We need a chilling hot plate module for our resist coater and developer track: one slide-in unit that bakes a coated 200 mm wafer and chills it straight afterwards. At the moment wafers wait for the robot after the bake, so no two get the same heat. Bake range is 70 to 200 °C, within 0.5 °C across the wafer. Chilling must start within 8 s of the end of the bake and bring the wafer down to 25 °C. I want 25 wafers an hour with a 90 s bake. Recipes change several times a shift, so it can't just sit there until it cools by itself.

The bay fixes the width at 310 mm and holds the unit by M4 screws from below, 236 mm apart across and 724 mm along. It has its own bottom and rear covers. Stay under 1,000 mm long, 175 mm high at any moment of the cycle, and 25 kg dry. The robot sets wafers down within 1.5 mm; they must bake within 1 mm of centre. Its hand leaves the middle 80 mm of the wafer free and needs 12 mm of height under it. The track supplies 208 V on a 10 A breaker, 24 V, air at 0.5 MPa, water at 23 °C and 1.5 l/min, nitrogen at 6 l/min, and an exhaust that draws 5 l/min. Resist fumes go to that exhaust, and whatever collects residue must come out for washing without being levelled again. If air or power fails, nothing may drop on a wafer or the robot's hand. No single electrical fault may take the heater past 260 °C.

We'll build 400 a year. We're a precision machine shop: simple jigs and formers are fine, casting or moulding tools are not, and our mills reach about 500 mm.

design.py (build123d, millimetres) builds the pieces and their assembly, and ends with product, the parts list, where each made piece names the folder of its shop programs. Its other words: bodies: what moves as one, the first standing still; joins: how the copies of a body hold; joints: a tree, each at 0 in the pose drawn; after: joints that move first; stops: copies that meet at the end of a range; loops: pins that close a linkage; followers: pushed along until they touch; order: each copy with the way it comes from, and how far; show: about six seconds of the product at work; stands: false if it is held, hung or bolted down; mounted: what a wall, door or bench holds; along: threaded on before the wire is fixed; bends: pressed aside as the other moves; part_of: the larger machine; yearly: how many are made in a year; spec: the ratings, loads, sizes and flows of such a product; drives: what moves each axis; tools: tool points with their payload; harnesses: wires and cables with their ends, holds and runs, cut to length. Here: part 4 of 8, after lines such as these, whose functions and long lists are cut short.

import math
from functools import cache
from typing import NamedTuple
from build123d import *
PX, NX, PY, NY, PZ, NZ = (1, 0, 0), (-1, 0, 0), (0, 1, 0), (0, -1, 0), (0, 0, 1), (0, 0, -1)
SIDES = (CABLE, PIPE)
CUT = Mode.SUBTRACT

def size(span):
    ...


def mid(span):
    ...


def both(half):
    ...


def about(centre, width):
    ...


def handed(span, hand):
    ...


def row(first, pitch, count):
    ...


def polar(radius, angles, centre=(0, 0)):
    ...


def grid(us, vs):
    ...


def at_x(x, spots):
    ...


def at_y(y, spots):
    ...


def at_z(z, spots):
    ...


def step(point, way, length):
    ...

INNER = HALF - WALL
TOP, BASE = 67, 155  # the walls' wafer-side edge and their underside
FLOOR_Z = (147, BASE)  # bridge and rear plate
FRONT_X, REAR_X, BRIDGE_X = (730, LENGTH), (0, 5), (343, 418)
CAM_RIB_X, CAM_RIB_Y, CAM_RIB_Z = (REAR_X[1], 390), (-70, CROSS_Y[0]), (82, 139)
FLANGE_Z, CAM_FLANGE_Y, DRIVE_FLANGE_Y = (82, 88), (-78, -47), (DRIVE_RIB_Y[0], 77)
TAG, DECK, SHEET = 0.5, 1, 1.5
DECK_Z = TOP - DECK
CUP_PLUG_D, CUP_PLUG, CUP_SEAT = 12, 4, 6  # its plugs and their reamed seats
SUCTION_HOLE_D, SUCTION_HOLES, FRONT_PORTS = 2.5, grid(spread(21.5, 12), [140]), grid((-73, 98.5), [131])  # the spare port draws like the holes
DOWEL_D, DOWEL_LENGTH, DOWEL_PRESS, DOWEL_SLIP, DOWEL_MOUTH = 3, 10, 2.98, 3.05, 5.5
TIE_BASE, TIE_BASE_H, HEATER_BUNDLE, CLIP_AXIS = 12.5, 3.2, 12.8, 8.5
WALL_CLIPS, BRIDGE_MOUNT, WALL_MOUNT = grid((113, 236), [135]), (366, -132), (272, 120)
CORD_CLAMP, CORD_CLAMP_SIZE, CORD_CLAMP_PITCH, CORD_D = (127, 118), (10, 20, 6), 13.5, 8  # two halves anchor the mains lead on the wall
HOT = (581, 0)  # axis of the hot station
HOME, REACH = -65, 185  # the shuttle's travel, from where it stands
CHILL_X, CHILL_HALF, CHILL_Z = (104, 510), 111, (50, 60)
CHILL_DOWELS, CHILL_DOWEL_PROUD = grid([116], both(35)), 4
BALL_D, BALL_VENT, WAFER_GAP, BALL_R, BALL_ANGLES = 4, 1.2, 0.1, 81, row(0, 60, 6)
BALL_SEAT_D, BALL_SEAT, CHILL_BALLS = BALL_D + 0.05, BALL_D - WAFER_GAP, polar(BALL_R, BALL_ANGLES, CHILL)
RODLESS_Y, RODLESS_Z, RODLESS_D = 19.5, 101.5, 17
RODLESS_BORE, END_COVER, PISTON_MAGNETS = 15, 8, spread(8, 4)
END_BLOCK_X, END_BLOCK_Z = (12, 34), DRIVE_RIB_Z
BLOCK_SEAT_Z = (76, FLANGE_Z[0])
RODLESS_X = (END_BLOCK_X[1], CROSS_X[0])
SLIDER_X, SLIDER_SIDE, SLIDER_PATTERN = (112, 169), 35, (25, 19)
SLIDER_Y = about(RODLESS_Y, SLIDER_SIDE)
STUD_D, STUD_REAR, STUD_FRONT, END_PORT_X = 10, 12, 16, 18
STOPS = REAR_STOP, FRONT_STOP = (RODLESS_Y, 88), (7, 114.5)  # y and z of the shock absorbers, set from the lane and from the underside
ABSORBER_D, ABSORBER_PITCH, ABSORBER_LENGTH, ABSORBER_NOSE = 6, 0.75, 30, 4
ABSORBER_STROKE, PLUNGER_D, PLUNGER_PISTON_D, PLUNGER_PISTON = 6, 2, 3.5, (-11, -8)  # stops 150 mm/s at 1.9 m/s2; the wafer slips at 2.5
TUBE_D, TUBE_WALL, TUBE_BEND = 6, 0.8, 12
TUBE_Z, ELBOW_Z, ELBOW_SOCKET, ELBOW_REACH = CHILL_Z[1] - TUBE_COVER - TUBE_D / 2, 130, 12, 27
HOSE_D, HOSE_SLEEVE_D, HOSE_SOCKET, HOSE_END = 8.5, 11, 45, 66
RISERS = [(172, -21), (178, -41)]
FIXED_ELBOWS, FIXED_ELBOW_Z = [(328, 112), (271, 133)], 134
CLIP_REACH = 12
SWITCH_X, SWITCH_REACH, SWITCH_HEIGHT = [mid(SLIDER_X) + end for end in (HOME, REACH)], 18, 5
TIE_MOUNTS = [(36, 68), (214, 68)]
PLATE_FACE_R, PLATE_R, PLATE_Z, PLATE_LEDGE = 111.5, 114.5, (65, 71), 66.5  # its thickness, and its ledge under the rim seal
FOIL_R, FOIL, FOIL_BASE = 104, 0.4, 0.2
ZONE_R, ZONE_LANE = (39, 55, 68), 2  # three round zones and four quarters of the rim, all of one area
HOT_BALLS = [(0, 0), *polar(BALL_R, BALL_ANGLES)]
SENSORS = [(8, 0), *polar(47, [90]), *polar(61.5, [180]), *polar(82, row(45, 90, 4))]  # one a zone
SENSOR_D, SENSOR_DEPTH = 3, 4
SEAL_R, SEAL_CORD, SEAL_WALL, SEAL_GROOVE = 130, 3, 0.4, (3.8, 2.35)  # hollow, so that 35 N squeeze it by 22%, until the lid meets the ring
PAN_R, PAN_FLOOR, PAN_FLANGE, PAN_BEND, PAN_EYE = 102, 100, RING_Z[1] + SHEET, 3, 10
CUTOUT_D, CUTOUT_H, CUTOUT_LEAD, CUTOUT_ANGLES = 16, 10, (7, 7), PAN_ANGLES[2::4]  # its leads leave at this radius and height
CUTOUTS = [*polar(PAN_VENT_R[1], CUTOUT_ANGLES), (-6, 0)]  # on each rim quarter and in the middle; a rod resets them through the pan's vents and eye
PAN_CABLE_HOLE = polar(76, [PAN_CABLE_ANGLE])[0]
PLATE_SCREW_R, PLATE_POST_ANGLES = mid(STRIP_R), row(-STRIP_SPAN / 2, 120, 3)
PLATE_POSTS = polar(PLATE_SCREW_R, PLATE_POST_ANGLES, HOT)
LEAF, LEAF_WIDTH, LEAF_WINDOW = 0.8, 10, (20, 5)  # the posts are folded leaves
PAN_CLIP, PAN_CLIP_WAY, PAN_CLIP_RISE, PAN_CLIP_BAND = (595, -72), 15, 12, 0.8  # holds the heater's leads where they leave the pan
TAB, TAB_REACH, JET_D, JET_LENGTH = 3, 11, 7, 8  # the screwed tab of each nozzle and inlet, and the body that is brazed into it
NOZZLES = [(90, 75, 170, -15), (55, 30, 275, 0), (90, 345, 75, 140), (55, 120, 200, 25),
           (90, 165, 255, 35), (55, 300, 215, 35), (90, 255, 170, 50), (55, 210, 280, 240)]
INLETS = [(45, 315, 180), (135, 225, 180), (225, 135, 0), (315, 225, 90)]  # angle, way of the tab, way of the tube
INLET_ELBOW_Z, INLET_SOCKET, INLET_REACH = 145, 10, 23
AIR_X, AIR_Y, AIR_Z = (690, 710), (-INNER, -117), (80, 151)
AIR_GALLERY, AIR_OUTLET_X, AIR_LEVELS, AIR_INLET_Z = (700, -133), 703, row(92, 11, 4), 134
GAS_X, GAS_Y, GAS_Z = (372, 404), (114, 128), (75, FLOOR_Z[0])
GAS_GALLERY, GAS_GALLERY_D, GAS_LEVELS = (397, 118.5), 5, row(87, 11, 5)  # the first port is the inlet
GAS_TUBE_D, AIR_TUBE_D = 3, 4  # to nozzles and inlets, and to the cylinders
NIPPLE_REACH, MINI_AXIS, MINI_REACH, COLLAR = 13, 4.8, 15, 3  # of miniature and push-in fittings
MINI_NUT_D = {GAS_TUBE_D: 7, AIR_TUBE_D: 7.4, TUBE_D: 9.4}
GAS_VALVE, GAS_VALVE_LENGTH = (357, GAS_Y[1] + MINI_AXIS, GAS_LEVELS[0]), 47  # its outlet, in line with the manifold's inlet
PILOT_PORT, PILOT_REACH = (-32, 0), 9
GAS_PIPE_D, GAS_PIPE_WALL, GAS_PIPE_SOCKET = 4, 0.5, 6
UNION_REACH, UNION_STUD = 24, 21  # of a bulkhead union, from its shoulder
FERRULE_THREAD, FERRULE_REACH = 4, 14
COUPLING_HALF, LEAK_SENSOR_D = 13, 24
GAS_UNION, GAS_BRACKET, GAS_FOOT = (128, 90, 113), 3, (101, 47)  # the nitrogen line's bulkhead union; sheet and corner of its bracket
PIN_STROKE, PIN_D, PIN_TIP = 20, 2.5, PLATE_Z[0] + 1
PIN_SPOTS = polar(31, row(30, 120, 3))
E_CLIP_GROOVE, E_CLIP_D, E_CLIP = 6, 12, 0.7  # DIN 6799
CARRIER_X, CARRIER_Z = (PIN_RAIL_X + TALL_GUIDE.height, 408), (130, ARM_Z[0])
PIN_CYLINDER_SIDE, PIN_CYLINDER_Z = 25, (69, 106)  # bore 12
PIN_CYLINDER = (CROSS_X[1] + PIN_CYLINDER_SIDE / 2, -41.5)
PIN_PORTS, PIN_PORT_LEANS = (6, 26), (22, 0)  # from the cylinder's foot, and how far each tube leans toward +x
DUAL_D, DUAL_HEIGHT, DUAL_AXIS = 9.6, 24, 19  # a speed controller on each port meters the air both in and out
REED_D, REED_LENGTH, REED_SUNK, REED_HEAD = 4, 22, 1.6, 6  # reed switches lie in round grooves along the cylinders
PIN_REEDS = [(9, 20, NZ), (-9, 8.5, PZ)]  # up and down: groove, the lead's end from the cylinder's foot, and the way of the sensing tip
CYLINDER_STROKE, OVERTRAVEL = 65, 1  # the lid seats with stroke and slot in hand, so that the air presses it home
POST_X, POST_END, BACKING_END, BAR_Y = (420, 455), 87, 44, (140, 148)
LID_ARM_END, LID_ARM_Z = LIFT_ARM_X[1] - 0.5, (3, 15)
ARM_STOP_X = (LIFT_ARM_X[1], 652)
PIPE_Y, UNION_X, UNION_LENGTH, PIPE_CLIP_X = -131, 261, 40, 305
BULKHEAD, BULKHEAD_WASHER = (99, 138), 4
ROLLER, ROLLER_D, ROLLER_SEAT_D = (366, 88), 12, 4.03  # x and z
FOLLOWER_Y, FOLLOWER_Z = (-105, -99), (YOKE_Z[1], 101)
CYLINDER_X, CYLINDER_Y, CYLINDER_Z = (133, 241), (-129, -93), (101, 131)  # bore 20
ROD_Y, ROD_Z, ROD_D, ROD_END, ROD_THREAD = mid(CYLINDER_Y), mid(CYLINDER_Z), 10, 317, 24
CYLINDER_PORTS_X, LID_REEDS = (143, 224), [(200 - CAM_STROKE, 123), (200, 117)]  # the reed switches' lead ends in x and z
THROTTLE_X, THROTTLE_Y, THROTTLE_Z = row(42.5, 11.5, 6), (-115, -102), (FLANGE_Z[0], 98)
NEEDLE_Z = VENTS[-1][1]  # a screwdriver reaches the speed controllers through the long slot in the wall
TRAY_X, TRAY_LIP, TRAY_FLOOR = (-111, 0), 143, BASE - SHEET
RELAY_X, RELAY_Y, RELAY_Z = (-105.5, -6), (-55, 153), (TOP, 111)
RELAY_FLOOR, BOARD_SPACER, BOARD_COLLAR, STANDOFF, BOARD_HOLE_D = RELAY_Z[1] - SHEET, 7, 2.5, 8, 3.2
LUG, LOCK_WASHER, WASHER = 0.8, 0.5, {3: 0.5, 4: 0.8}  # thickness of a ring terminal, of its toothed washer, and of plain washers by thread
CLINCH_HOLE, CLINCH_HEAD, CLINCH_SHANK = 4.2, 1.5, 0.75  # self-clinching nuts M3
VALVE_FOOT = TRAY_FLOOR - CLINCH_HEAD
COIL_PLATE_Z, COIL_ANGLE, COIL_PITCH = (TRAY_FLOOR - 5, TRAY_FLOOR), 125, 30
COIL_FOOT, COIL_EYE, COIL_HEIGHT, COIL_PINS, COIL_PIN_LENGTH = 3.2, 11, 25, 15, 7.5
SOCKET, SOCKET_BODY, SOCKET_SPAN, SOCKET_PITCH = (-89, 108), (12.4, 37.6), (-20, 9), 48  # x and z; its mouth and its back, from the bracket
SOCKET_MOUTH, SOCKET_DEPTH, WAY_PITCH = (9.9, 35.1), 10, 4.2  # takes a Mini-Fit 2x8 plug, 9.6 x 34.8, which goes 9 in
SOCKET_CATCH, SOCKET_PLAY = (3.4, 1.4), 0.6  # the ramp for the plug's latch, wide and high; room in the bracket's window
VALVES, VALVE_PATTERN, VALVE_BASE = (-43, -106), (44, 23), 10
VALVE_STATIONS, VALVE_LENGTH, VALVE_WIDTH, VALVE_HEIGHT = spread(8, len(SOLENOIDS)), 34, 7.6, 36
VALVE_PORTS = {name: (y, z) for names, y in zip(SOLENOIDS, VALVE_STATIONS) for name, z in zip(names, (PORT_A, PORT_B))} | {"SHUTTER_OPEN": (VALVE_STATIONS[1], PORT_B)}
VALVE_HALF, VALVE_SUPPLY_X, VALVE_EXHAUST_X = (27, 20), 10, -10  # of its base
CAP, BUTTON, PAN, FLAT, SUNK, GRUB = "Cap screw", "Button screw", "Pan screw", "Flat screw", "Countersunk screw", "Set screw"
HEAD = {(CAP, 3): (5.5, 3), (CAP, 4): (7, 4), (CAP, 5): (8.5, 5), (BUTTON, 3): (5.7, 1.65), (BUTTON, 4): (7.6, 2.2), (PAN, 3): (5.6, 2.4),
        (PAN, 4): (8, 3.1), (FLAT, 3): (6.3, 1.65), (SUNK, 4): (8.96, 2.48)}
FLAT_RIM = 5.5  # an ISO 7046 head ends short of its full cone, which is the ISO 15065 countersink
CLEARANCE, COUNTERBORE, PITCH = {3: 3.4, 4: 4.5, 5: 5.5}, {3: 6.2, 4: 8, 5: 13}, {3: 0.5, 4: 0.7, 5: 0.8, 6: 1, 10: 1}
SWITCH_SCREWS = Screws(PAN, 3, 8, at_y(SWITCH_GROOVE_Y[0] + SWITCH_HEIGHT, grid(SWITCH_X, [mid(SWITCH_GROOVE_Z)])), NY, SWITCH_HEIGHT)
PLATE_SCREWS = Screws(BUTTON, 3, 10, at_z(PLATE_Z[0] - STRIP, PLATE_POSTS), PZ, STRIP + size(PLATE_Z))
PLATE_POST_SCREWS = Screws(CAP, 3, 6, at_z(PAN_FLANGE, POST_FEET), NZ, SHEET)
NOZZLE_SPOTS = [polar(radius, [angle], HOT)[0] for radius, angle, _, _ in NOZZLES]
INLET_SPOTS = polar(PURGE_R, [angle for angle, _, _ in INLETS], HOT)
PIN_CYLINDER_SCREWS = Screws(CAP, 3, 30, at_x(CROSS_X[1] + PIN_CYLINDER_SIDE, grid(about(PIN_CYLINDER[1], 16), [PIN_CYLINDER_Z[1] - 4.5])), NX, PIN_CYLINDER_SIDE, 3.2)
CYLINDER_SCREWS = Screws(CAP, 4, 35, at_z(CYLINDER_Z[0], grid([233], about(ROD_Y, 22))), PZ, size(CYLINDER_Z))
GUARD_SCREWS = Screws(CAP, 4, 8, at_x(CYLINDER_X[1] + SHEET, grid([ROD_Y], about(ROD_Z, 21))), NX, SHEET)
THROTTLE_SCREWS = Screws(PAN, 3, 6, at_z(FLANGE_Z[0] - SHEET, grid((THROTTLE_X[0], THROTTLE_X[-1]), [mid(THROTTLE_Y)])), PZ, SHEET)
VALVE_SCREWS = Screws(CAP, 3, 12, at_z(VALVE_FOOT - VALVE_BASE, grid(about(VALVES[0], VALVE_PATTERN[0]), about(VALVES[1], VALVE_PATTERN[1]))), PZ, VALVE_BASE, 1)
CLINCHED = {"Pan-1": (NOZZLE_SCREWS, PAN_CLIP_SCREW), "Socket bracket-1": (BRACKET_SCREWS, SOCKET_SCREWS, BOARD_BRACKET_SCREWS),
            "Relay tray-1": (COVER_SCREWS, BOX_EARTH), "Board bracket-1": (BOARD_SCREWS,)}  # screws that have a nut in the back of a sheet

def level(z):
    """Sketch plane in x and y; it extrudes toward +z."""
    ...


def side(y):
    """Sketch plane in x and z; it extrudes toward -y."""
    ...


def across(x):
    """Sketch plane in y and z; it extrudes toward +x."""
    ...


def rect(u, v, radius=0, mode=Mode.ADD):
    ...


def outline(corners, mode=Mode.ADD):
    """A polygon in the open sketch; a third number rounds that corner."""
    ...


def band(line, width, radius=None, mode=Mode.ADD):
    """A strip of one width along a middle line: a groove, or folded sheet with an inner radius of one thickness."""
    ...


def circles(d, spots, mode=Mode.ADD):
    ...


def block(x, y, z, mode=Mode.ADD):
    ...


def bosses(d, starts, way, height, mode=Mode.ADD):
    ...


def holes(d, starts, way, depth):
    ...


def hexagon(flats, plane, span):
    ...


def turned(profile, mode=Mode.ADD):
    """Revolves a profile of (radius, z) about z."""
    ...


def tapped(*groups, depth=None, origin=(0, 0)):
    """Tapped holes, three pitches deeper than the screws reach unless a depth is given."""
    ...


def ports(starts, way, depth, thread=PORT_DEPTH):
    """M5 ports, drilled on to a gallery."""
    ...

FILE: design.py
def make_rodless_tube():
    r, stud, length = RODLESS_D / 2, STUD_D / 2, size(RODLESS_X)
    with BuildPart() as barrel:
        turned([(0, -STUD_REAR), (stud, -STUD_REAR), (stud, 0), (r, 0), (r, length), (stud, length), (stud, length + STUD_FRONT), (0, length + STUD_FRONT)])
        for z in (END_COVER - 1, length - END_COVER):  # seams of the end covers
            turned([(r - 0.5, z), (r, z), (r, z + 1), (r - 0.5, z + 1)], CUT)
        holes(5, [(0, 0, -STUD_REAR)], PZ, 6)
        holes(5, [(0, 0, length + STUD_FRONT)], NZ, 6)
        holes(3, [(0, 0, -STUD_REAR)], PZ, STUD_REAR + length + STUD_FRONT)
        holes(RODLESS_BORE, [(0, 0, END_COVER + 1)], PZ, length - 2 * END_COVER - 2)
    return barrel.part


def make_rodless_piston():
    """Ring magnets between yokes, and a wear ring at each end; it draws the slider along through the tube's wall."""
    r, half = RODLESS_BORE / 2 - 0.05, size(SLIDER_X) / 2
    with BuildPart() as piston:
        with BuildSketch(Plane.XZ):
            rect((0, r - 0.3), both(half))
            for end in (-1, 1):
                rect((0, r), about(end * (half - 5), 6))
            for z in PISTON_MAGNETS:
                rect((r - 0.8, r), about(z, 5), mode=CUT)
        revolve(axis=Axis.Z)
    return piston.part


def make_rodless_slider():
    half, spots = SLIDER_SIDE / 2, grid(both(SLIDER_PATTERN[0] / 2), both(SLIDER_PATTERN[1] / 2))
    with BuildPart() as slider:
        with BuildSketch(across(-size(SLIDER_X) / 2)):
            rect(both(half), both(half), 1)
            Circle(RODLESS_D / 2 + 0.05, mode=CUT)
        extrude(amount=size(SLIDER_X))
        holes(4, at_z(half, spots), NZ, 5)
        holes(4, at_y(-half, spots), PY, 5)
    return slider.part

def make_lid_cylinder():
    """Along x, with its origin in the middle of the rod face."""
    origin, half = CYLINDER_X[1], size(CYLINDER_Z) / 2
    with BuildPart() as case:
        with BuildSketch(across(-size(CYLINDER_X))):
            rect(both(size(CYLINDER_Y) / 2), both(half), 2)
        extrude(amount=size(CYLINDER_X))
        holes(20, [(-21, 0, 0)], NX, CYLINDER_STROKE + 12)
        holes(ROD_D + 0.1, [(0, 0, 0)], NX, 21)
        holes(CLEARANCE[4], [(x - origin, y - ROD_Y, -half) for x, y, _ in CYLINDER_SCREWS.faces], PZ, 2 * half)
        holes(4, [(0, 0, z - ROD_Z) for _, _, z in GUARD_SCREWS.faces], NX, 8)
        for x, way in zip(CYLINDER_PORTS_X, (PX, NX)):  # M5 ports, drilled on to the ends of the bore
            ports([(x - origin, 0, -half)], PZ, 8.5, 5)
            holes(2, [(x - origin, 0, 7 - half)], way, 6)
        holes(REED_D, [(0, size(CYLINDER_Y) / 2 - REED_SUNK, z - ROD_Z) for _, z in LID_REEDS], NX, size(CYLINDER_X))
    return case.part


def make_lid_rod():
    end = ROD_END - CYLINDER_X[1]
    with BuildPart() as rod:
        bosses(19.9, [(-21, 0, 0)], NX, 12)
        bosses(ROD_D, [(-21, 0, 0)], PX, end + 21)
        for hand in SIDES:  # spanner flats
            block((end - 6, end), both(ROD_D / 2), handed((4, ROD_D / 2), hand), CUT)
        bosses(6, [(end, 0, 0)], PX, ROD_THREAD)
    return rod.part


def make_pin_cylinder():
    half, height = PIN_CYLINDER_SIDE / 2, size(PIN_CYLINDER_Z)
    with BuildPart() as case:
        with BuildSketch():
            rect(both(half), both(half), 1)
        extrude(amount=height)
        holes(12, [(0, 0, 4)], PZ, PIN_STROKE + 5)
        holes(6.1, [(0, 0, height)], NZ, 9)
        mounts = [(half, y - PIN_CYLINDER[1], z - PIN_CYLINDER_Z[0]) for _, y, z in PIN_CYLINDER_SCREWS.faces]
        holes(CLEARANCE[3], mounts, NX, 2 * half)
        holes(COUNTERBORE[3], mounts, NX, PIN_CYLINDER_SCREWS.sink)
        ports(at_y(-half, grid([0], PIN_PORTS)), PY, half, 5)
        holes(REED_D, [(x, REED_SUNK - half, 0) for x, _, _ in PIN_REEDS], PZ, height - 8)
    return case.part


def make_reed_switch():
    """Along x from its lead's end; the lead leaves toward +z, out of the groove."""
    with BuildPart() as switch:
        bosses(REED_D, [(-2, 0, 0)], PX, REED_LENGTH)
        block(both(2), both(1.1), (0, REED_SUNK + 1))
        block(both(2), both(2), (REED_SUNK + 1, REED_HEAD))
    return switch.part


def make_pin_rod():
    foot, top = 4 + PIN_STROKE, CARRIER_Z[0] - PIN_CYLINDER_Z[0]
    with BuildPart() as rod:
        turned([(0, foot), (5.95, foot), (5.95, foot + 5), (3, foot + 5), (3, top), (1.5, top), (1.5, top - 6), (0, top - 6)])
    return rod.part


def make_cam_follower():
    with BuildPart() as follower:
        turned([(0, -11), (2, -11), (2, 0), (4, 0), (4, 1), (ROLLER_D / 2, 1), (ROLLER_D / 2, 9), (0, 9)])
    return follower.part


def make_absorber():
    """Its nose, on z = 0, is the shuttle's stop."""
    r = ABSORBER_D / 2
    with BuildPart() as case:
        bosses(ABSORBER_D, [(0, 0, 0)], NZ, ABSORBER_LENGTH)
        for hand in SIDES:  # flats for a 5 mm spanner
            block(both(r), handed((2.5, r), hand), (-ABSORBER_NOSE, 0), CUT)
        holes(PLUNGER_D + 0.1, [(0, 0, 0)], NZ, -PLUNGER_PISTON[1])
        holes(PLUNGER_PISTON_D + 0.1, [(0, 0, PLUNGER_PISTON[1])], NZ, size(PLUNGER_PISTON) + ABSORBER_STROKE)
    return case.part


def make_absorber_rod():
    (foot, neck), rod, piston = PLUNGER_PISTON, PLUNGER_D / 2, PLUNGER_PISTON_D / 2
    with BuildPart() as plunger:
        turned([(0, foot), (piston, foot), (piston, neck), (rod, neck), (rod, ABSORBER_STROKE), (0, ABSORBER_STROKE)])
    return plunger.part


# ---------------------------------------------------------------- Bought: fittings and valves
def ferrule_leg(plane, flats, reach, socket, d=TUBE_D):
    """One leg of a twin-ferrule fitting: neck, nut and the tube's socket."""
    origin, way = tuple(plane.origin), tuple(plane.z_dir)
    bosses(flats - 4, [origin], way, reach)
    hexagon(flats, plane, (reach - 12, reach - 2))
    bosses(flats - 1, [step(origin, way, reach - 2)], way, 2)
    holes(d, [step(origin, way, socket)], way, reach - socket)


def make_elbow(flats, reach, socket, outlet):
    """Its legs point along -z and +x."""
    half = flats / 2 - 0.5
    with BuildPart() as elbow:
        with BuildSketch(side(half)):
            outline([(-half, -half - 2), (half + 2, -half - 2), (half + 2, half), (-half, half, half + 1)])
        extrude(amount=2 * half)
        fillet(elbow.edges().filter_by(Plane.XZ), 1.2)
        ferrule_leg(Plane.YX, flats, reach, socket)
        ferrule_leg(Plane.YZ, flats, reach, socket, outlet)
        holes(0.8 * outlet, [(0, 0, 2.5)], NZ, reach)
        holes(0.75 * outlet, [(0, 0, 0)], PX, reach)
    return elbow.part


def make_union(length, body):
    with BuildPart() as union:
        hexagon(12, Plane.XY, both(body / 2))
        for plane in (Plane.XY, Plane((0, 0, 0), PX, NZ)):
            ferrule_leg(plane, 12, length / 2, length / 2 - 15)
        holes(4.4, [(0, 0, -length / 2)], PZ, length)
    return union.part


def make_ferrule_nut():
    with BuildPart() as nut:
        hexagon(13, Plane.XY, (0, 12))
        bosses(11, [(0, 0, 0)], PZ, FERRULE_REACH)
        holes(STUD_D, [(0, 0, 0)], PZ, FERRULE_THREAD)
        holes(TUBE_D, [(0, 0, 0)], PZ, FERRULE_REACH)
    return nut.part


def make_bulkhead_union():
    with BuildPart() as union:
        hexagon(15, Plane.XY, (0, 7))
        ferrule_leg(Plane.XY, 14, UNION_REACH, 9)
        bosses(STUD_D, [(0, 0, 0)], NZ, UNION_STUD)
        holes(TUBE_D, [(0, 0, -UNION_STUD)], PZ, 12)
        holes(4.4, [(0, 0, -UNION_STUD)], PZ, UNION_STUD + UNION_REACH)
    return union.part


def make_hose_end():
    """Tube stub and crimped socket of a braided hose, and the hose as far as its sleeve reaches; measured from its elbow's corner."""
    with BuildPart() as end:
        turned([(2.2, ELBOW_SOCKET), (3, ELBOW_SOCKET), (3, 29), (5.5, 29), (6.5, 31), (6.5, 36), (6, 37), (6.5, 38), (6.5, HOSE_SOCKET),
                (HOSE_D / 2, HOSE_SOCKET), (HOSE_D / 2, HOSE_END), (2.2, HOSE_END)])
    return end.part


def make_hose_clip():
    with BuildPart() as clip:
        with BuildSketch(across(-5)):
            Circle(6.9)
            rect((-CLIP_REACH - 4, -1), (4, 7))
            Circle(HOSE_SLEEVE_D / 2, mode=CUT)
        extrude(amount=10)
        holes(CLEARANCE[3], [(0, -CLIP_REACH, 4)], PZ, 3)
    return clip.part


def make_pipe_clip():
    gap = BAR_Y[0] + PIPE_Y
    with BuildPart() as clip:
        with BuildSketch(across(-2)):
            Circle(4.5)
            rect((-gap, 0), both(2))
            Circle(TUBE_D / 2, mode=CUT)
        extrude(amount=4)
        block((-13, 2), (-gap, 2 - gap), (-2, 9))
        holes(CLEARANCE[3], [(-9, -gap, 6)], PY, 2)
    return clip.part


def make_nipple(d):
    with BuildPart() as nipple:
        bosses(5, [(0, 0, 0)], NZ, 4)
        hexagon(d + 4, Plane.XY, (0, 4))
        bosses(d + 2, [(0, 0, 4)], PZ, 2)
        bosses(d + 4, [(0, 0, 6)], PZ, NIPPLE_REACH - 6)
        holes(2.5, [(0, 0, -4)], PZ, NIPPLE_REACH + 4)
    return nipple.part


def make_mini_elbow(d):
    with BuildPart() as elbow:
        with BuildSketch():
            rect(both(3.5), both(3.5), 1)
        extrude(amount=8.8)
        bosses(5, [(0, 0, 0)], NZ, 4)
        bosses(d + 0.8, [(0, 0, MINI_AXIS)], PX, 7)
        with BuildSketch(Plane((7, 0, MINI_AXIS), PY, PX)):  # knurled nut
            Circle(MINI_NUT_D[d] / 2)
            with PolarLocations(MINI_NUT_D[d] / 2, 16):
                Rectangle(0.4, 0.4, rotation=45, mode=CUT)
        extrude(amount=MINI_REACH - 7)
        holes(2.6, [(0, 0, -4)], PZ, MINI_AXIS + 5.5)
        holes(2.5, [(0, 0, MINI_AXIS)], PX, MINI_REACH)
    return elbow.part


def make_dual_controller():
    """An elbow with two needles and their check valves: one meters the air into the port, the other out of it."""
    needles = at_z(DUAL_HEIGHT, grid(both(2.4), [0]))
    with BuildPart() as controller:
        turned([(0, -4), (2.5, -4), (2.5, 0), (4, 0), (4, 4), (DUAL_D / 2, 4), (DUAL_D / 2, DUAL_HEIGHT), (0, DUAL_HEIGHT)])
        hexagon(8, Plane.XY, (0, 4))
        bosses(MINI_NUT_D[AIR_TUBE_D], [(0, 0, DUAL_AXIS)], PX, MINI_REACH)
        bosses(4, needles, PZ, 4)
        block(both(DUAL_D / 2), both(0.4), (DUAL_HEIGHT + 3, DUAL_HEIGHT + 4), CUT)
        holes(2, [(0, 0, -4)], PZ, DUAL_AXIS + 5.5)
        holes(2.5, [(0, 0, DUAL_AXIS)], PX, MINI_REACH)
    return controller.part


def make_pipe_elbow():
    body = make_mini_elbow(GAS_PIPE_D)
    with BuildPart() as elbow:
        add(body)
        hexagon(8, Plane((0, 0, MINI_AXIS), PY, PX), (MINI_REACH - 6, MINI_REACH))
        holes(GAS_PIPE_D, [(MINI_REACH, 0, MINI_AXIS)], NX, GAS_PIPE_SOCKET)
    return elbow.part


def make_cup_plug():
    r = CUP_PLUG_D / 2 + 0.04
    with BuildPart() as plug:
        turned([(0, CUP_PLUG), (r, CUP_PLUG, 1), (r, 0), (r - 0.8, 0), (r - 0.8, CUP_PLUG - 0.8), (0, CUP_PLUG - 0.8)])
    return plug.part


def make_collar(d):
    """The release collar and collet of a push-in port."""
    with BuildPart() as collar:
        turned([(d / 2, -4), (d / 2 + 1.5, -4), (d / 2 + 1.5, 0), (d / 2 + 3, 0), (d / 2 + 3, COLLAR, 0.8), (d / 2, COLLAR)])
    return collar.part


def make_throttle_bank():
    (y0, y1), (z0, z1), needles = THROTTLE_Y, THROTTLE_Z, grid(THROTTLE_X, [NEEDLE_Z])
    with BuildPart() as bank:
        block((THROTTLE_X[0] - 5.5, THROTTLE_X[-1] + 5.5), (y0 - 7, y1 + 7), (z0, z0 + 4))
        with BuildSketch(level(z0)):
            for x in THROTTLE_X:
                rect(about(x, 10.8), (y0 - 6.5, y1 + 6.5), 3)
        extrude(amount=z1 - z0)
        bosses(4, at_y(y0 - 6, needles), NY, 6)
        bosses(7, at_y(y0 - 12, needles), NY, 4)
        block((0, THROTTLE_X[-1] + 5), (y0 - 16, y0 - 15), about(NEEDLE_Z, 0.8), CUT)
        holes(7, at_z(z1, grid(THROTTLE_X, THROTTLE_Y)), NZ, 4)
        tapped(THROTTLE_SCREWS)
    return bank.part


def make_coupling(d):
    """A straight push-in union along x, waisted, with an eye at its side."""
    eye = [(0, d / 2 + 5, -4)]
    with BuildPart() as coupling:
        bosses(d + 4.5, [(-COUPLING_HALF, 0, 0)], PX, 2 * COUPLING_HALF)
        bosses(6.5, eye, PZ, 8)
        for end, way in ((-COUPLING_HALF, PX), (COUPLING_HALF, NX)):
            bosses(d + 6.5, [(end, 0, 0)], way, COUPLING_HALF - 4)
            holes(d + 3, [(end, 0, 0)], way, 4)
        holes(3.2, eye, PZ, 8)
        holes(d - 1.5, [(COUPLING_HALF, 0, 0)], NX, 2 * COUPLING_HALF)
    return coupling.part


def make_leak_sensor():
    """The prism in its face looks at the bottom cover, and goes dark when wet."""
    r = LEAK_SENSOR_D / 2
    with BuildPart() as sensor:
        turned([(0, 0), (2, 0), (3, 4), (r, 4, 1.5), (r, 8), (r - 1, 8), (r - 1, 9.5), (r, 9.5), (r, 12), (r - 1, 12), (r - 1, 13.5), (r, 13.5), (r, 18, 1.5), (0, 18)])
        block(both(2), both(2), (17, 18), CUT)
    return sensor.part


def make_purge_valve():
    """Along -x from its outlet. Air on its barb opens it, and its spring shuts it."""
    with BuildPart() as valve:
        bosses(7, [(0, 0, 0)], NX, GAS_VALVE_LENGTH)
        hexagon(8, Plane.YZ, (-5, 0))
        bosses(9, [(-16, 0, 0), (-26, 0, 0)], NX, 2.5)
        block((-41.5, -28.5), both(5), both(5))
        hexagon(9, Plane.YZ, (-GAS_VALVE_LENGTH, -42))
        bosses(5, at_z(0, [PILOT_PORT]), PZ, PILOT_REACH)
        holes(2, at_z(PILOT_REACH, [PILOT_PORT]), NZ, 5)
        holes(GAS_PIPE_D, [(0, 0, 0)], NX, GAS_PIPE_SOCKET)
        holes(3, [(0, 0, 0)], NX, GAS_VALVE_LENGTH)
    return valve.part


def make_valve_manifold():
    """It stands on z = 0, with its outlets toward +x."""
    with BuildPart() as manifold:
        block(both(VALVE_HALF[0]), both(VALVE_HALF[1]), (0, VALVE_BASE))
        for y in VALVE_STATIONS:
            block(both(VALVE_LENGTH / 2), about(y, VALVE_WIDTH), (VALVE_BASE, VALVE_HEIGHT))
        block((-4, -3), both(VALVE_HALF[1]), (VALVE_HEIGHT - 1, VALVE_HEIGHT), CUT)  # between solenoids and spools
        holes(3, at_z(VALVE_HEIGHT, grid([2], VALVE_STATIONS)), NZ, 1)  # manual overrides
        holes(AIR_TUBE_D, at_x(VALVE_LENGTH / 2, VALVE_PORTS.values()), NX, 6)
        holes(TUBE_D, [(VALVE_SUPPLY_X, -VALVE_HALF[1], VALVE_BASE / 2)], PY, 8)
        ports([(VALVE_EXHAUST_X, VALVE_HALF[1], VALVE_BASE / 2)], NY, 2 * VALVE_HALF[1] - 3, 5)
        mounts = at_z(VALVE_BASE, grid(both(VALVE_PATTERN[0] / 2), both(VALVE_PATTERN[1] / 2)))
        holes(CLEARANCE[3], mounts, NZ, VALVE_BASE)
        holes(COUNTERBORE[3], mounts, NZ, VALVE_SCREWS.sink)
    return manifold.part


def make_silencer():
    with BuildPart() as silencer:
        turned([(1.25, -4), (2.5, -4), (2.5, 0), (3.25, 0), (3.25, 11, 1), (0, 11), (0, 9), (1.25, 9)])
        hexagon(7, Plane.XY, (0, 3))
    return silencer.part


# ---------------------------------------------------------------- Bought: electric parts
def make_heater_foil():
    with BuildPart() as foil:
        with BuildSketch():
            Circle(FOIL_R)
            circles(9, PIN_SPOTS, CUT)
            circles(6, SENSORS, CUT)
            circles(CUTOUT_D + 2, CUTOUTS, CUT)  # the tracks crowd round these, and make up their heat
        extrude(amount=FOIL)
        with BuildSketch(level(FOIL_BASE)):  # lanes between the zones' etched tracks
            with PolarLocations(ZONE_R[-1], 4):
                Rectangle(FOIL_R, ZONE_LANE, align=(Align.MIN, Align.CENTER))
            for radius in ZONE_R[::-1]:
                Circle(radius + ZONE_LANE / 2)
                Circle(radius - ZONE_LANE / 2, mode=CUT)
        extrude(amount=FOIL, mode=CUT)
        block(about(PAN_CABLE_HOLE[0], 22), about(PAN_CABLE_HOLE[1], 10), (FOIL, 2))  # patch where the leads leave
    return foil.part


def make_sensor():
    with BuildPart() as sensor:
        bosses(SENSOR_D, [(0, 0, -SENSOR_DEPTH)], PZ, SENSOR_DEPTH + 2)
    return sensor.part


def make_cutout():
    r, case = CUTOUT_D / 2, CUTOUT_LEAD[0]
    with BuildPart() as cutout:
        turned([(0, -3), (1.5, -3), (1.5, 0), (r, 0), (r, 3), (case, 3), (case, CUTOUT_H), (0, CUTOUT_H)])
        bosses(4, [(0, 0, CUTOUT_H)], PZ, 3)  # reset button
    return cutout.part


def make_transformer():
    with BuildPart() as coil:
        with BuildSketch():
            rect(both(20), both(5.25), 3)
            circles(3.5, grid(both(COIL_PITCH / 2), [0]), CUT)
        extrude(amount=COIL_FOOT)
        with BuildSketch(side(5.25)):
            outline([(-10.5, 0), (10.5, 0), (10.5, COIL_HEIGHT, 1), (-10.5, COIL_HEIGHT, 1)])
            circles(5.8, [(0, COIL_EYE)], CUT)
        extrude(amount=10.5)
        bosses(2.4, at_z(COIL_HEIGHT, grid(both(COIL_PINS / 2), [0])), PZ, COIL_PIN_LENGTH)
    return coil.part


def make_heater_socket():
    """Its flange lies on z = 0; the heater's plug enters from -z."""
    (front, rear), flank = SOCKET_SPAN, SOCKET_BODY[0] / 2
    with BuildPart() as socket:
        with BuildSketch():
            rect(both(SOCKET_PITCH / 2 + 4), both(SOCKET_BODY[0] / 2), 2)
            circles(CLEARANCE[3], grid(both(SOCKET_PITCH / 2), [0]), CUT)
        extrude(amount=3)
        block(both(SOCKET_BODY[1] / 2), both(flank), SOCKET_SPAN)
        block(both(SOCKET_MOUTH[1] / 2), both(SOCKET_MOUTH[0] / 2), (front, front + SOCKET_DEPTH), CUT)
        with BuildSketch(across(-SOCKET_CATCH[0] / 2)):
            outline([(flank, front + 1), (flank + SOCKET_CATCH[1], front + 4), (flank + SOCKET_CATCH[1], front + 4.5), (flank, front + 4.5)])
        extrude(amount=SOCKET_CATCH[0])
        holes(3, at_z(rear, grid(row(-3.5 * WAY_PITCH, WAY_PITCH, 8), both(WAY_PITCH / 2))), NZ, 3)
    return socket.part


def make_switch():
    with BuildPart() as switch:
        with BuildSketch():
            rect((-5, SWITCH_REACH), both(4), 1)
            Circle(CLEARANCE[3] / 2, mode=CUT)
        extrude(amount=SWITCH_HEIGHT)
    return switch.part


def make_tie_base():
    with BuildPart() as base:
        with BuildSketch():
            RectangleRounded(TIE_BASE, TIE_BASE, 1.5)
        extrude(amount=1)
        block(both(4), both(3), (1, TIE_BASE_H))
        block(both(2), both(5), (0, TIE_BASE_H - 1), CUT)
    return base.part


def make_cable_clip():
    with BuildPart() as clip:
        with BuildSketch():
            RectangleRounded(16, 16, 1.5)
        extrude(amount=1.5)
        with BuildSketch(across(-2.5)):
            circles(HEATER_BUNDLE + 2.6, [(0, CLIP_AXIS)])
            circles(HEATER_BUNDLE + 0.2, [(0, CLIP_AXIS)], CUT)
        extrude(amount=5)
    return clip.part


def make_pan_clip():
    """A band round the heater's leads, on a leg and a foot."""
    r = HEATER_BUNDLE / 2 + 0.1
    with BuildPart() as clip:
        with BuildSketch(across(-5)):
            circles(2 * (r + PAN_CLIP_BAND), [(0, PAN_CLIP_RISE)])
            band([(-CLIP_REACH - 4, PAN_CLIP_BAND / 2), (-r - PAN_CLIP_BAND, PAN_CLIP_BAND / 2), (-r - PAN_CLIP_BAND, PAN_CLIP_RISE)], PAN_CLIP_BAND)
            circles(2 * r, [(0, PAN_CLIP_RISE)], CUT)
        extrude(amount=10)
        holes(CLEARANCE[3], [(0, -CLIP_REACH, 0)], PZ, PAN_CLIP_BAND)
    return clip.part


def make_tie_mount():
    with BuildPart() as mount:
        with BuildSketch():
            rect((-15, 4.5), both(4.5), 2)
            Circle(CLEARANCE[3] / 2, mode=CUT)
        extrude(amount=1.5)
        block((-14, -6), both(3), (1.5, 4.5))
        block((-12, -8), both(3), (1.5, 3.2), CUT)
    return mount.part


# ---------------------------------------------------------------- Bought: standard parts
@cache
def make_screw(kind, d, length):
    r, (head, height) = d / 2, HEAD.get((kind, d), (d, 0))
    shank = [(0, -length), (0.38 * d, -length), (r, 0.12 * d - length)]
    crown = {CAP: [(r, 0), (head / 2, 0), (head / 2, 0.9 * height), (0.45 * head, height), (0, height)],
             BUTTON: [(r, 0), (head / 2, 0), (head / 2, 0.15 * height), (0.455 * head, 0.4 * height), (0.22 * head, height), (0, height)],
             PAN: [(r, 0), (head / 2, 0), (head / 2, 0.45 * height), (0.3 * head, height), (0, height)],
             FLAT: [(r, -height), (FLAT_RIM / 2, (FLAT_RIM - head) / 2), (FLAT_RIM / 2, 0), (0, 0)],
             GRUB: [(r, 0), (0, 0)]}.get(kind, [(r, -height), (head / 2, 0), (0, 0)])
    with BuildPart() as screw:
        turned(shank + crown)
        with BuildSketch(level(crown[-1][1])):
            if kind in (PAN, FLAT):
                Rectangle(0.9 * d, 0.22 * d)
                Rectangle(0.22 * d, 0.9 * d)
            else:
                RegularPolygon({CAP: 0.4, GRUB: 0.25}.get(kind, 0.32) * d, 6, major_radius=False)
        extrude(amount=-(0.55 if kind == CAP else 0.35) * d, mode=CUT)
    return screw.part


def make_nut(d, flats, height):
    with BuildPart() as nut:
        hexagon(flats, Plane.XY, (0, height))
        holes(d, [(0, 0, 0)], PZ, height)
    return nut.part


def make_clinch_nut():
    r = CLINCH_HOLE / 2 + 0.02
    with BuildPart() as nut:
        turned([(1.5, -CLINCH_SHANK), (r, -CLINCH_SHANK), (r, 0), (3.2, 0), (3.2, CLINCH_HEAD), (1.5, CLINCH_HEAD)])
    return nut.part


def make_sleeve(bore, d, length):
    with BuildPart() as sleeve:
        turned([(bore / 2, 0), (d / 2, 0), (d / 2, length), (bore / 2, length)])
    return sleeve.part


def make_lock_washer(d):
    with BuildPart() as washer:  # its teeth are drawn flat
        with BuildSketch():
            Circle(d)
            Circle(d / 2 + 0.125, mode=CUT)
            with PolarLocations(d, 9):
                Rectangle(d / 2, 0.4, mode=CUT)
        extrude(amount=LOCK_WASHER)
    return washer.part


def make_dowel(length):
    with BuildPart() as dowel:
        bosses(DOWEL_D, [(0, 0, 0)], PZ, length)
        chamfer(dowel.edges().filter_by(GeomType.CIRCLE), 0.3)
    return dowel.part


def make_e_clip():
    with BuildPart() as clip:
        with BuildSketch():
            Circle(E_CLIP_D / 2)
            Circle(E_CLIP_GROOVE / 2, mode=CUT)
            rect((0, E_CLIP_D), both(2.63), mode=CUT)
        extrude(amount=E_CLIP)
    return clip.part


def make_o_ring(bore, cord):
    with BuildPart() as ring:
        Torus((bore + cord) / 2, cord / 2)
    return ring.part


def make_lid_seal():
    r = SEAL_R + SEAL_CORD / 2
    with BuildPart() as ring:
        with BuildSketch(Plane.XZ):
            circles(SEAL_CORD, [(r, 0)])
            circles(SEAL_CORD - 2 * SEAL_WALL, [(r, 0)], CUT)
        revolve(axis=Axis.Z)
        block(both(0.4), (r - SEAL_CORD, r), both(0.4), CUT)  # vent
    return ring.part


def make_gap_ball():
    with BuildPart() as ball:
        Sphere(BALL_D / 2)
    return ball.part


# ---------------------------------------------------------------- Places
def seat(at, up, x=None):
    return Plane(at, x_dir=x, z_dir=up).location


def heading(angle):
    return (*polar(1, [angle])[0], 0)


STATION = Pos(*HOT)
GAP_BALLS = [step(face, PZ, BALL_SEAT - BALL_D / 2) for face in at_z(CHILL_Z[0], CHILL_BALLS) + at_z(PLATE_Z[0], [(HOT[0] + x, y) for x, y in HOT_BALLS])]
WATER_CORNERS = at_z(ELBOW_Z, RISERS) + at_z(FIXED_ELBOW_Z, FIXED_ELBOWS)
NOZZLE_SEATS = [seat((*spot, PAN_FLOOR), PZ, heading(way)) for spot, (_, _, way, _) in zip(NOZZLE_SPOTS, NOZZLES)]
INLET_SEATS = [seat((*spot, PAN_FLANGE), PZ, heading(way)) for spot, (_, way, _) in zip(INLET_SPOTS, INLETS)]
INLET_ELBOWS = [seat((*spot, INLET_ELBOW_Z), PZ, heading(way)) for spot, (_, _, way) in zip(INLET_SPOTS, INLETS)]
GAS_SEATS = [seat((GAS_GALLERY[0], GAS_Y[1], z), PY, NX) for z in GAS_LEVELS]
FRONT_ELBOW = seat((FRONT_X[0], *FRONT_PORTS[0]), NX, PY)
PIN_PORT_SEATS = [seat((PIN_CYLINDER[0], PIN_CYLINDER[1] - PIN_CYLINDER_SIDE / 2, PIN_CYLINDER_Z[0] + z), NY, PZ) * Rot(0, 0, -lean)
                  for z, lean in zip(PIN_PORTS, PIN_PORT_LEANS)]
FITTINGS = {  # by piece, and by what they sit on
    "Gas elbow": {
        "nozzles": [seat((*spot, PAN_FLOOR + TAB), PZ, heading(n[3])) for spot, n in zip(NOZZLE_SPOTS, NOZZLES)],
        "air": [seat((AIR_X[0], AIR_GALLERY[1], z), NX, PY) for z in AIR_LEVELS],
        "gas": GAS_SEATS[1:]},
    "Mini elbow": {
        "lid": [seat((x, ROD_Y, CYLINDER_Z[0]), NZ, heading(way)) for x, way in zip(CYLINDER_PORTS_X, (125, 160))],
        "shuttle": [seat((RODLESS_X[1] + STUD_FRONT, RODLESS_Y, RODLESS_Z), PX, PY)]},
    "Gas nipple": {"air": [seat((AIR_OUTLET_X, AIR_Y[1], z), PY, PX) for z in AIR_LEVELS]},
    "Nipple": {"shuttle": [seat((END_PORT_X, SLIDER_Y[0], RODLESS_Z), NY, PX)]}}
SUPPLY_NIPPLE = seat((AIR_GALLERY[0] - 3, AIR_Y[1], AIR_INLET_Z), PY, PX)
# The three couplings hang in their tubes, and the leak sensor on its lead.
SHUTTER_COUPLINGS = [Pos(111, 64.5, 114) * Rot(60, 0, 0), Pos(118, 52, 116) * Rot(0, 10, 8) * Rot(90, 0, 0)]
COUPLING = Pos(-70, 148, 133) * Rot(0, 0, -20) * Rot(75, 0, 0)
LEAK_SENSOR = seat((314, 40, 133), (-0.8, 0, 0.6), PY)
EXHAUST_UNION = seat((*BULKHEAD, DECK_Z - BULKHEAD_WASHER), NZ, PX)
UNION_SEATS = [EXHAUST_UNION, seat(GAS_UNION, PX, PY)]
FERRULE_NUTS = [union * seat((0, 0, FERRULE_THREAD - UNION_STUD), NZ, PX) for union in UNION_SEATS]
THROTTLE_PORTS = [Pos(x, y, THROTTLE_Z[1]) for x, y in grid(THROTTLE_X, THROTTLE_Y)]
COUPLING_ENDS = [seat((end * COUPLING_HALF, 0, 0), (end, 0, 0)) for end in (-1, 1)]
COUPLING_PORTS, SHUTTER_PORTS = ([place * end for place in places for end in COUPLING_ENDS] for places in ([COUPLING], SHUTTER_COUPLINGS))
PAN_CLIP_SEAT = seat((*PAN_CLIP, PAN_FLOOR), PZ, heading(PAN_CLIP_WAY))
PLATE_POST_SEATS = [seat((*spot, 0), PZ, heading(angle)) for spot, angle in zip(PLATE_POSTS, PLATE_POST_ANGLES)]
CUTOUT_SEATS = [STATION * Pos(*spot, PLATE_Z[1]) for spot in CUTOUTS]
CORD_AXIS = at_y(CORD_CLAMP_SIZE[2] - INNER, [CORD_CLAMP])[0]
VALVE_SEAT = seat((*VALVES, VALVE_FOOT), NZ, PX)
CLINCH_NUTS = [*[("Service tray-1", (x, y, TRAY_FLOOR), NZ) for x, y, _ in VALVE_SCREWS.faces],  # the valves stand on theirs
               *[(sheet, step(face, g.way, g.through + SHEET), g.way) for sheet, groups in CLINCHED.items() for g in groups for face in g.faces],
               *[(f"Plate post-{k}", step(face, g.way, g.through + LEAF), g.way) for g in (PLATE_SCREWS, PLATE_POST_SCREWS) for k, face in enumerate(g.faces, 1)]]
STOP_SEATS = [seat((SLIDER_X[0] + HOME, *REAR_STOP), PX, PY), seat((SLIDER_X[1] + REACH, *FRONT_STOP), NX, PY)]
MOUNT_SEATS = [*[seat((*spot, FLANGE_Z[1]), PZ, way) for spot, way in zip(TIE_MOUNTS, (NX, PX))], seat((*BRIDGE_MOUNT, FLOOR_Z[0]), NZ, PX),
               seat(at_y(-INNER, [WALL_MOUNT])[0], PY, NX)]
CLIP_SEATS = [seat(at, PY, PX) for at in at_y(-INNER, WALL_CLIPS)]

TIE_BASES = {  # the piece that each is stuck on, and its seat
    "rear": ("Rear wall-1", seat((REAR_X[1], -14, 105.5), PX, PY)),
    **{name: ("Pipe side wall-1", seat((190, INNER, z), NY, NX)) for name, z in (("jets", 114), ("pilots", 101), ("water in", 88), ("water out", 75))},
    **{f"signal{k}": ("Cable side wall-1", seat((x, -INNER, 101), PY, NX)) for k, x in enumerate((125, 266), 1)},
    "sill": ("Cable side wall-1", seat((345, -INNER, 78), PY, NX)),
    "seat": ("Block seat-1", seat((mid(END_BLOCK_X), 20, BLOCK_SEAT_Z[0]), NZ, PY)),
    **{f"flange{k}": ("Drive rib-1", seat((x, 53, FLANGE_Z[1]), PZ, PX)) for k, x in enumerate((36, 260), 1)},
    "plate": ("Throttle plate-1", seat((72, -82, FLANGE_Z[0] - SHEET), NZ, PX)),
    **{f"rib{k}": ("Cam rib-1", seat((x, CAM_RIB_Y[0], 96), NY, PX)) for k, x in enumerate((135, 190), 1)},
    **{f"deck{k}": ("Pipe side deck-1", seat((x, 98, TOP), PZ, PX)) for k, x in enumerate((75, 280), 1)},
    "hot deck": ("Hot deck-1", seat((400, -105, TOP), PZ, NY)),
    **{name: ("Bridge-1", seat((352, y, FLOOR_Z[0]), NZ, PX)) for name, y in (("purge", 95), ("suction", 81))},
    **{f"bridge{k}": ("Bridge-1", seat((406, y, FLOOR_Z[0]), NZ, NY)) for k, y in enumerate((45, -42), 1)},
    **{name: ("Relay tray-1", seat((x, y, RELAY_FLOOR), NZ, PY)) for name, x, y in (("feeds", -46, -32), ("supply", -66, -18), ("returns", -88, -42))},
    "row": ("Service tray-1", seat((-68, 8, TRAY_FLOOR), NZ, NY)),
    **{f"control{k}": ("Relay tray-1", seat((RELAY_X[1] - SHEET, y, 88), NX, PY)) for k, y in enumerate((-15, 85), 1)}}
SWITCH_SEATS = [seat(face, NY, way) for face, way in zip(SWITCH_SCREWS.faces, (PX, NX))]
REED_SEATS = [*[seat((x, CYLINDER_Y[1] - REED_SUNK, z), PY, PX) for x, z in LID_REEDS],
              *[seat((PIN_CYLINDER[0] + x, PIN_CYLINDER[1] + REED_SUNK - PIN_CYLINDER_SIDE / 2, PIN_CYLINDER_Z[0] + z), NY, way) for x, z, way in PIN_REEDS]]
DOWEL_SEATS = [*[seat((ARM_STOP_X[1], y, mid(LID_ARM_Z)), NX) for y in both(mid(BAR_Y))], *[Pos(*spot, CHILL_Z[1] - CHILL_DOWEL_PROUD) for spot in CHILL_DOWELS]]
ROLLER_SEAT = seat((ROLLER[0], FOLLOWER_Y[1], ROLLER[1]), PY)


def copies(piece, places):
    return [place * piece for place in places]


def spotted(piece, points, up=PZ, x=None):
    return copies(piece, [seat(point, up, x) for point in points])


def fitted(name, piece):
    return copies(piece, sum(FITTINGS[name].values(), []))
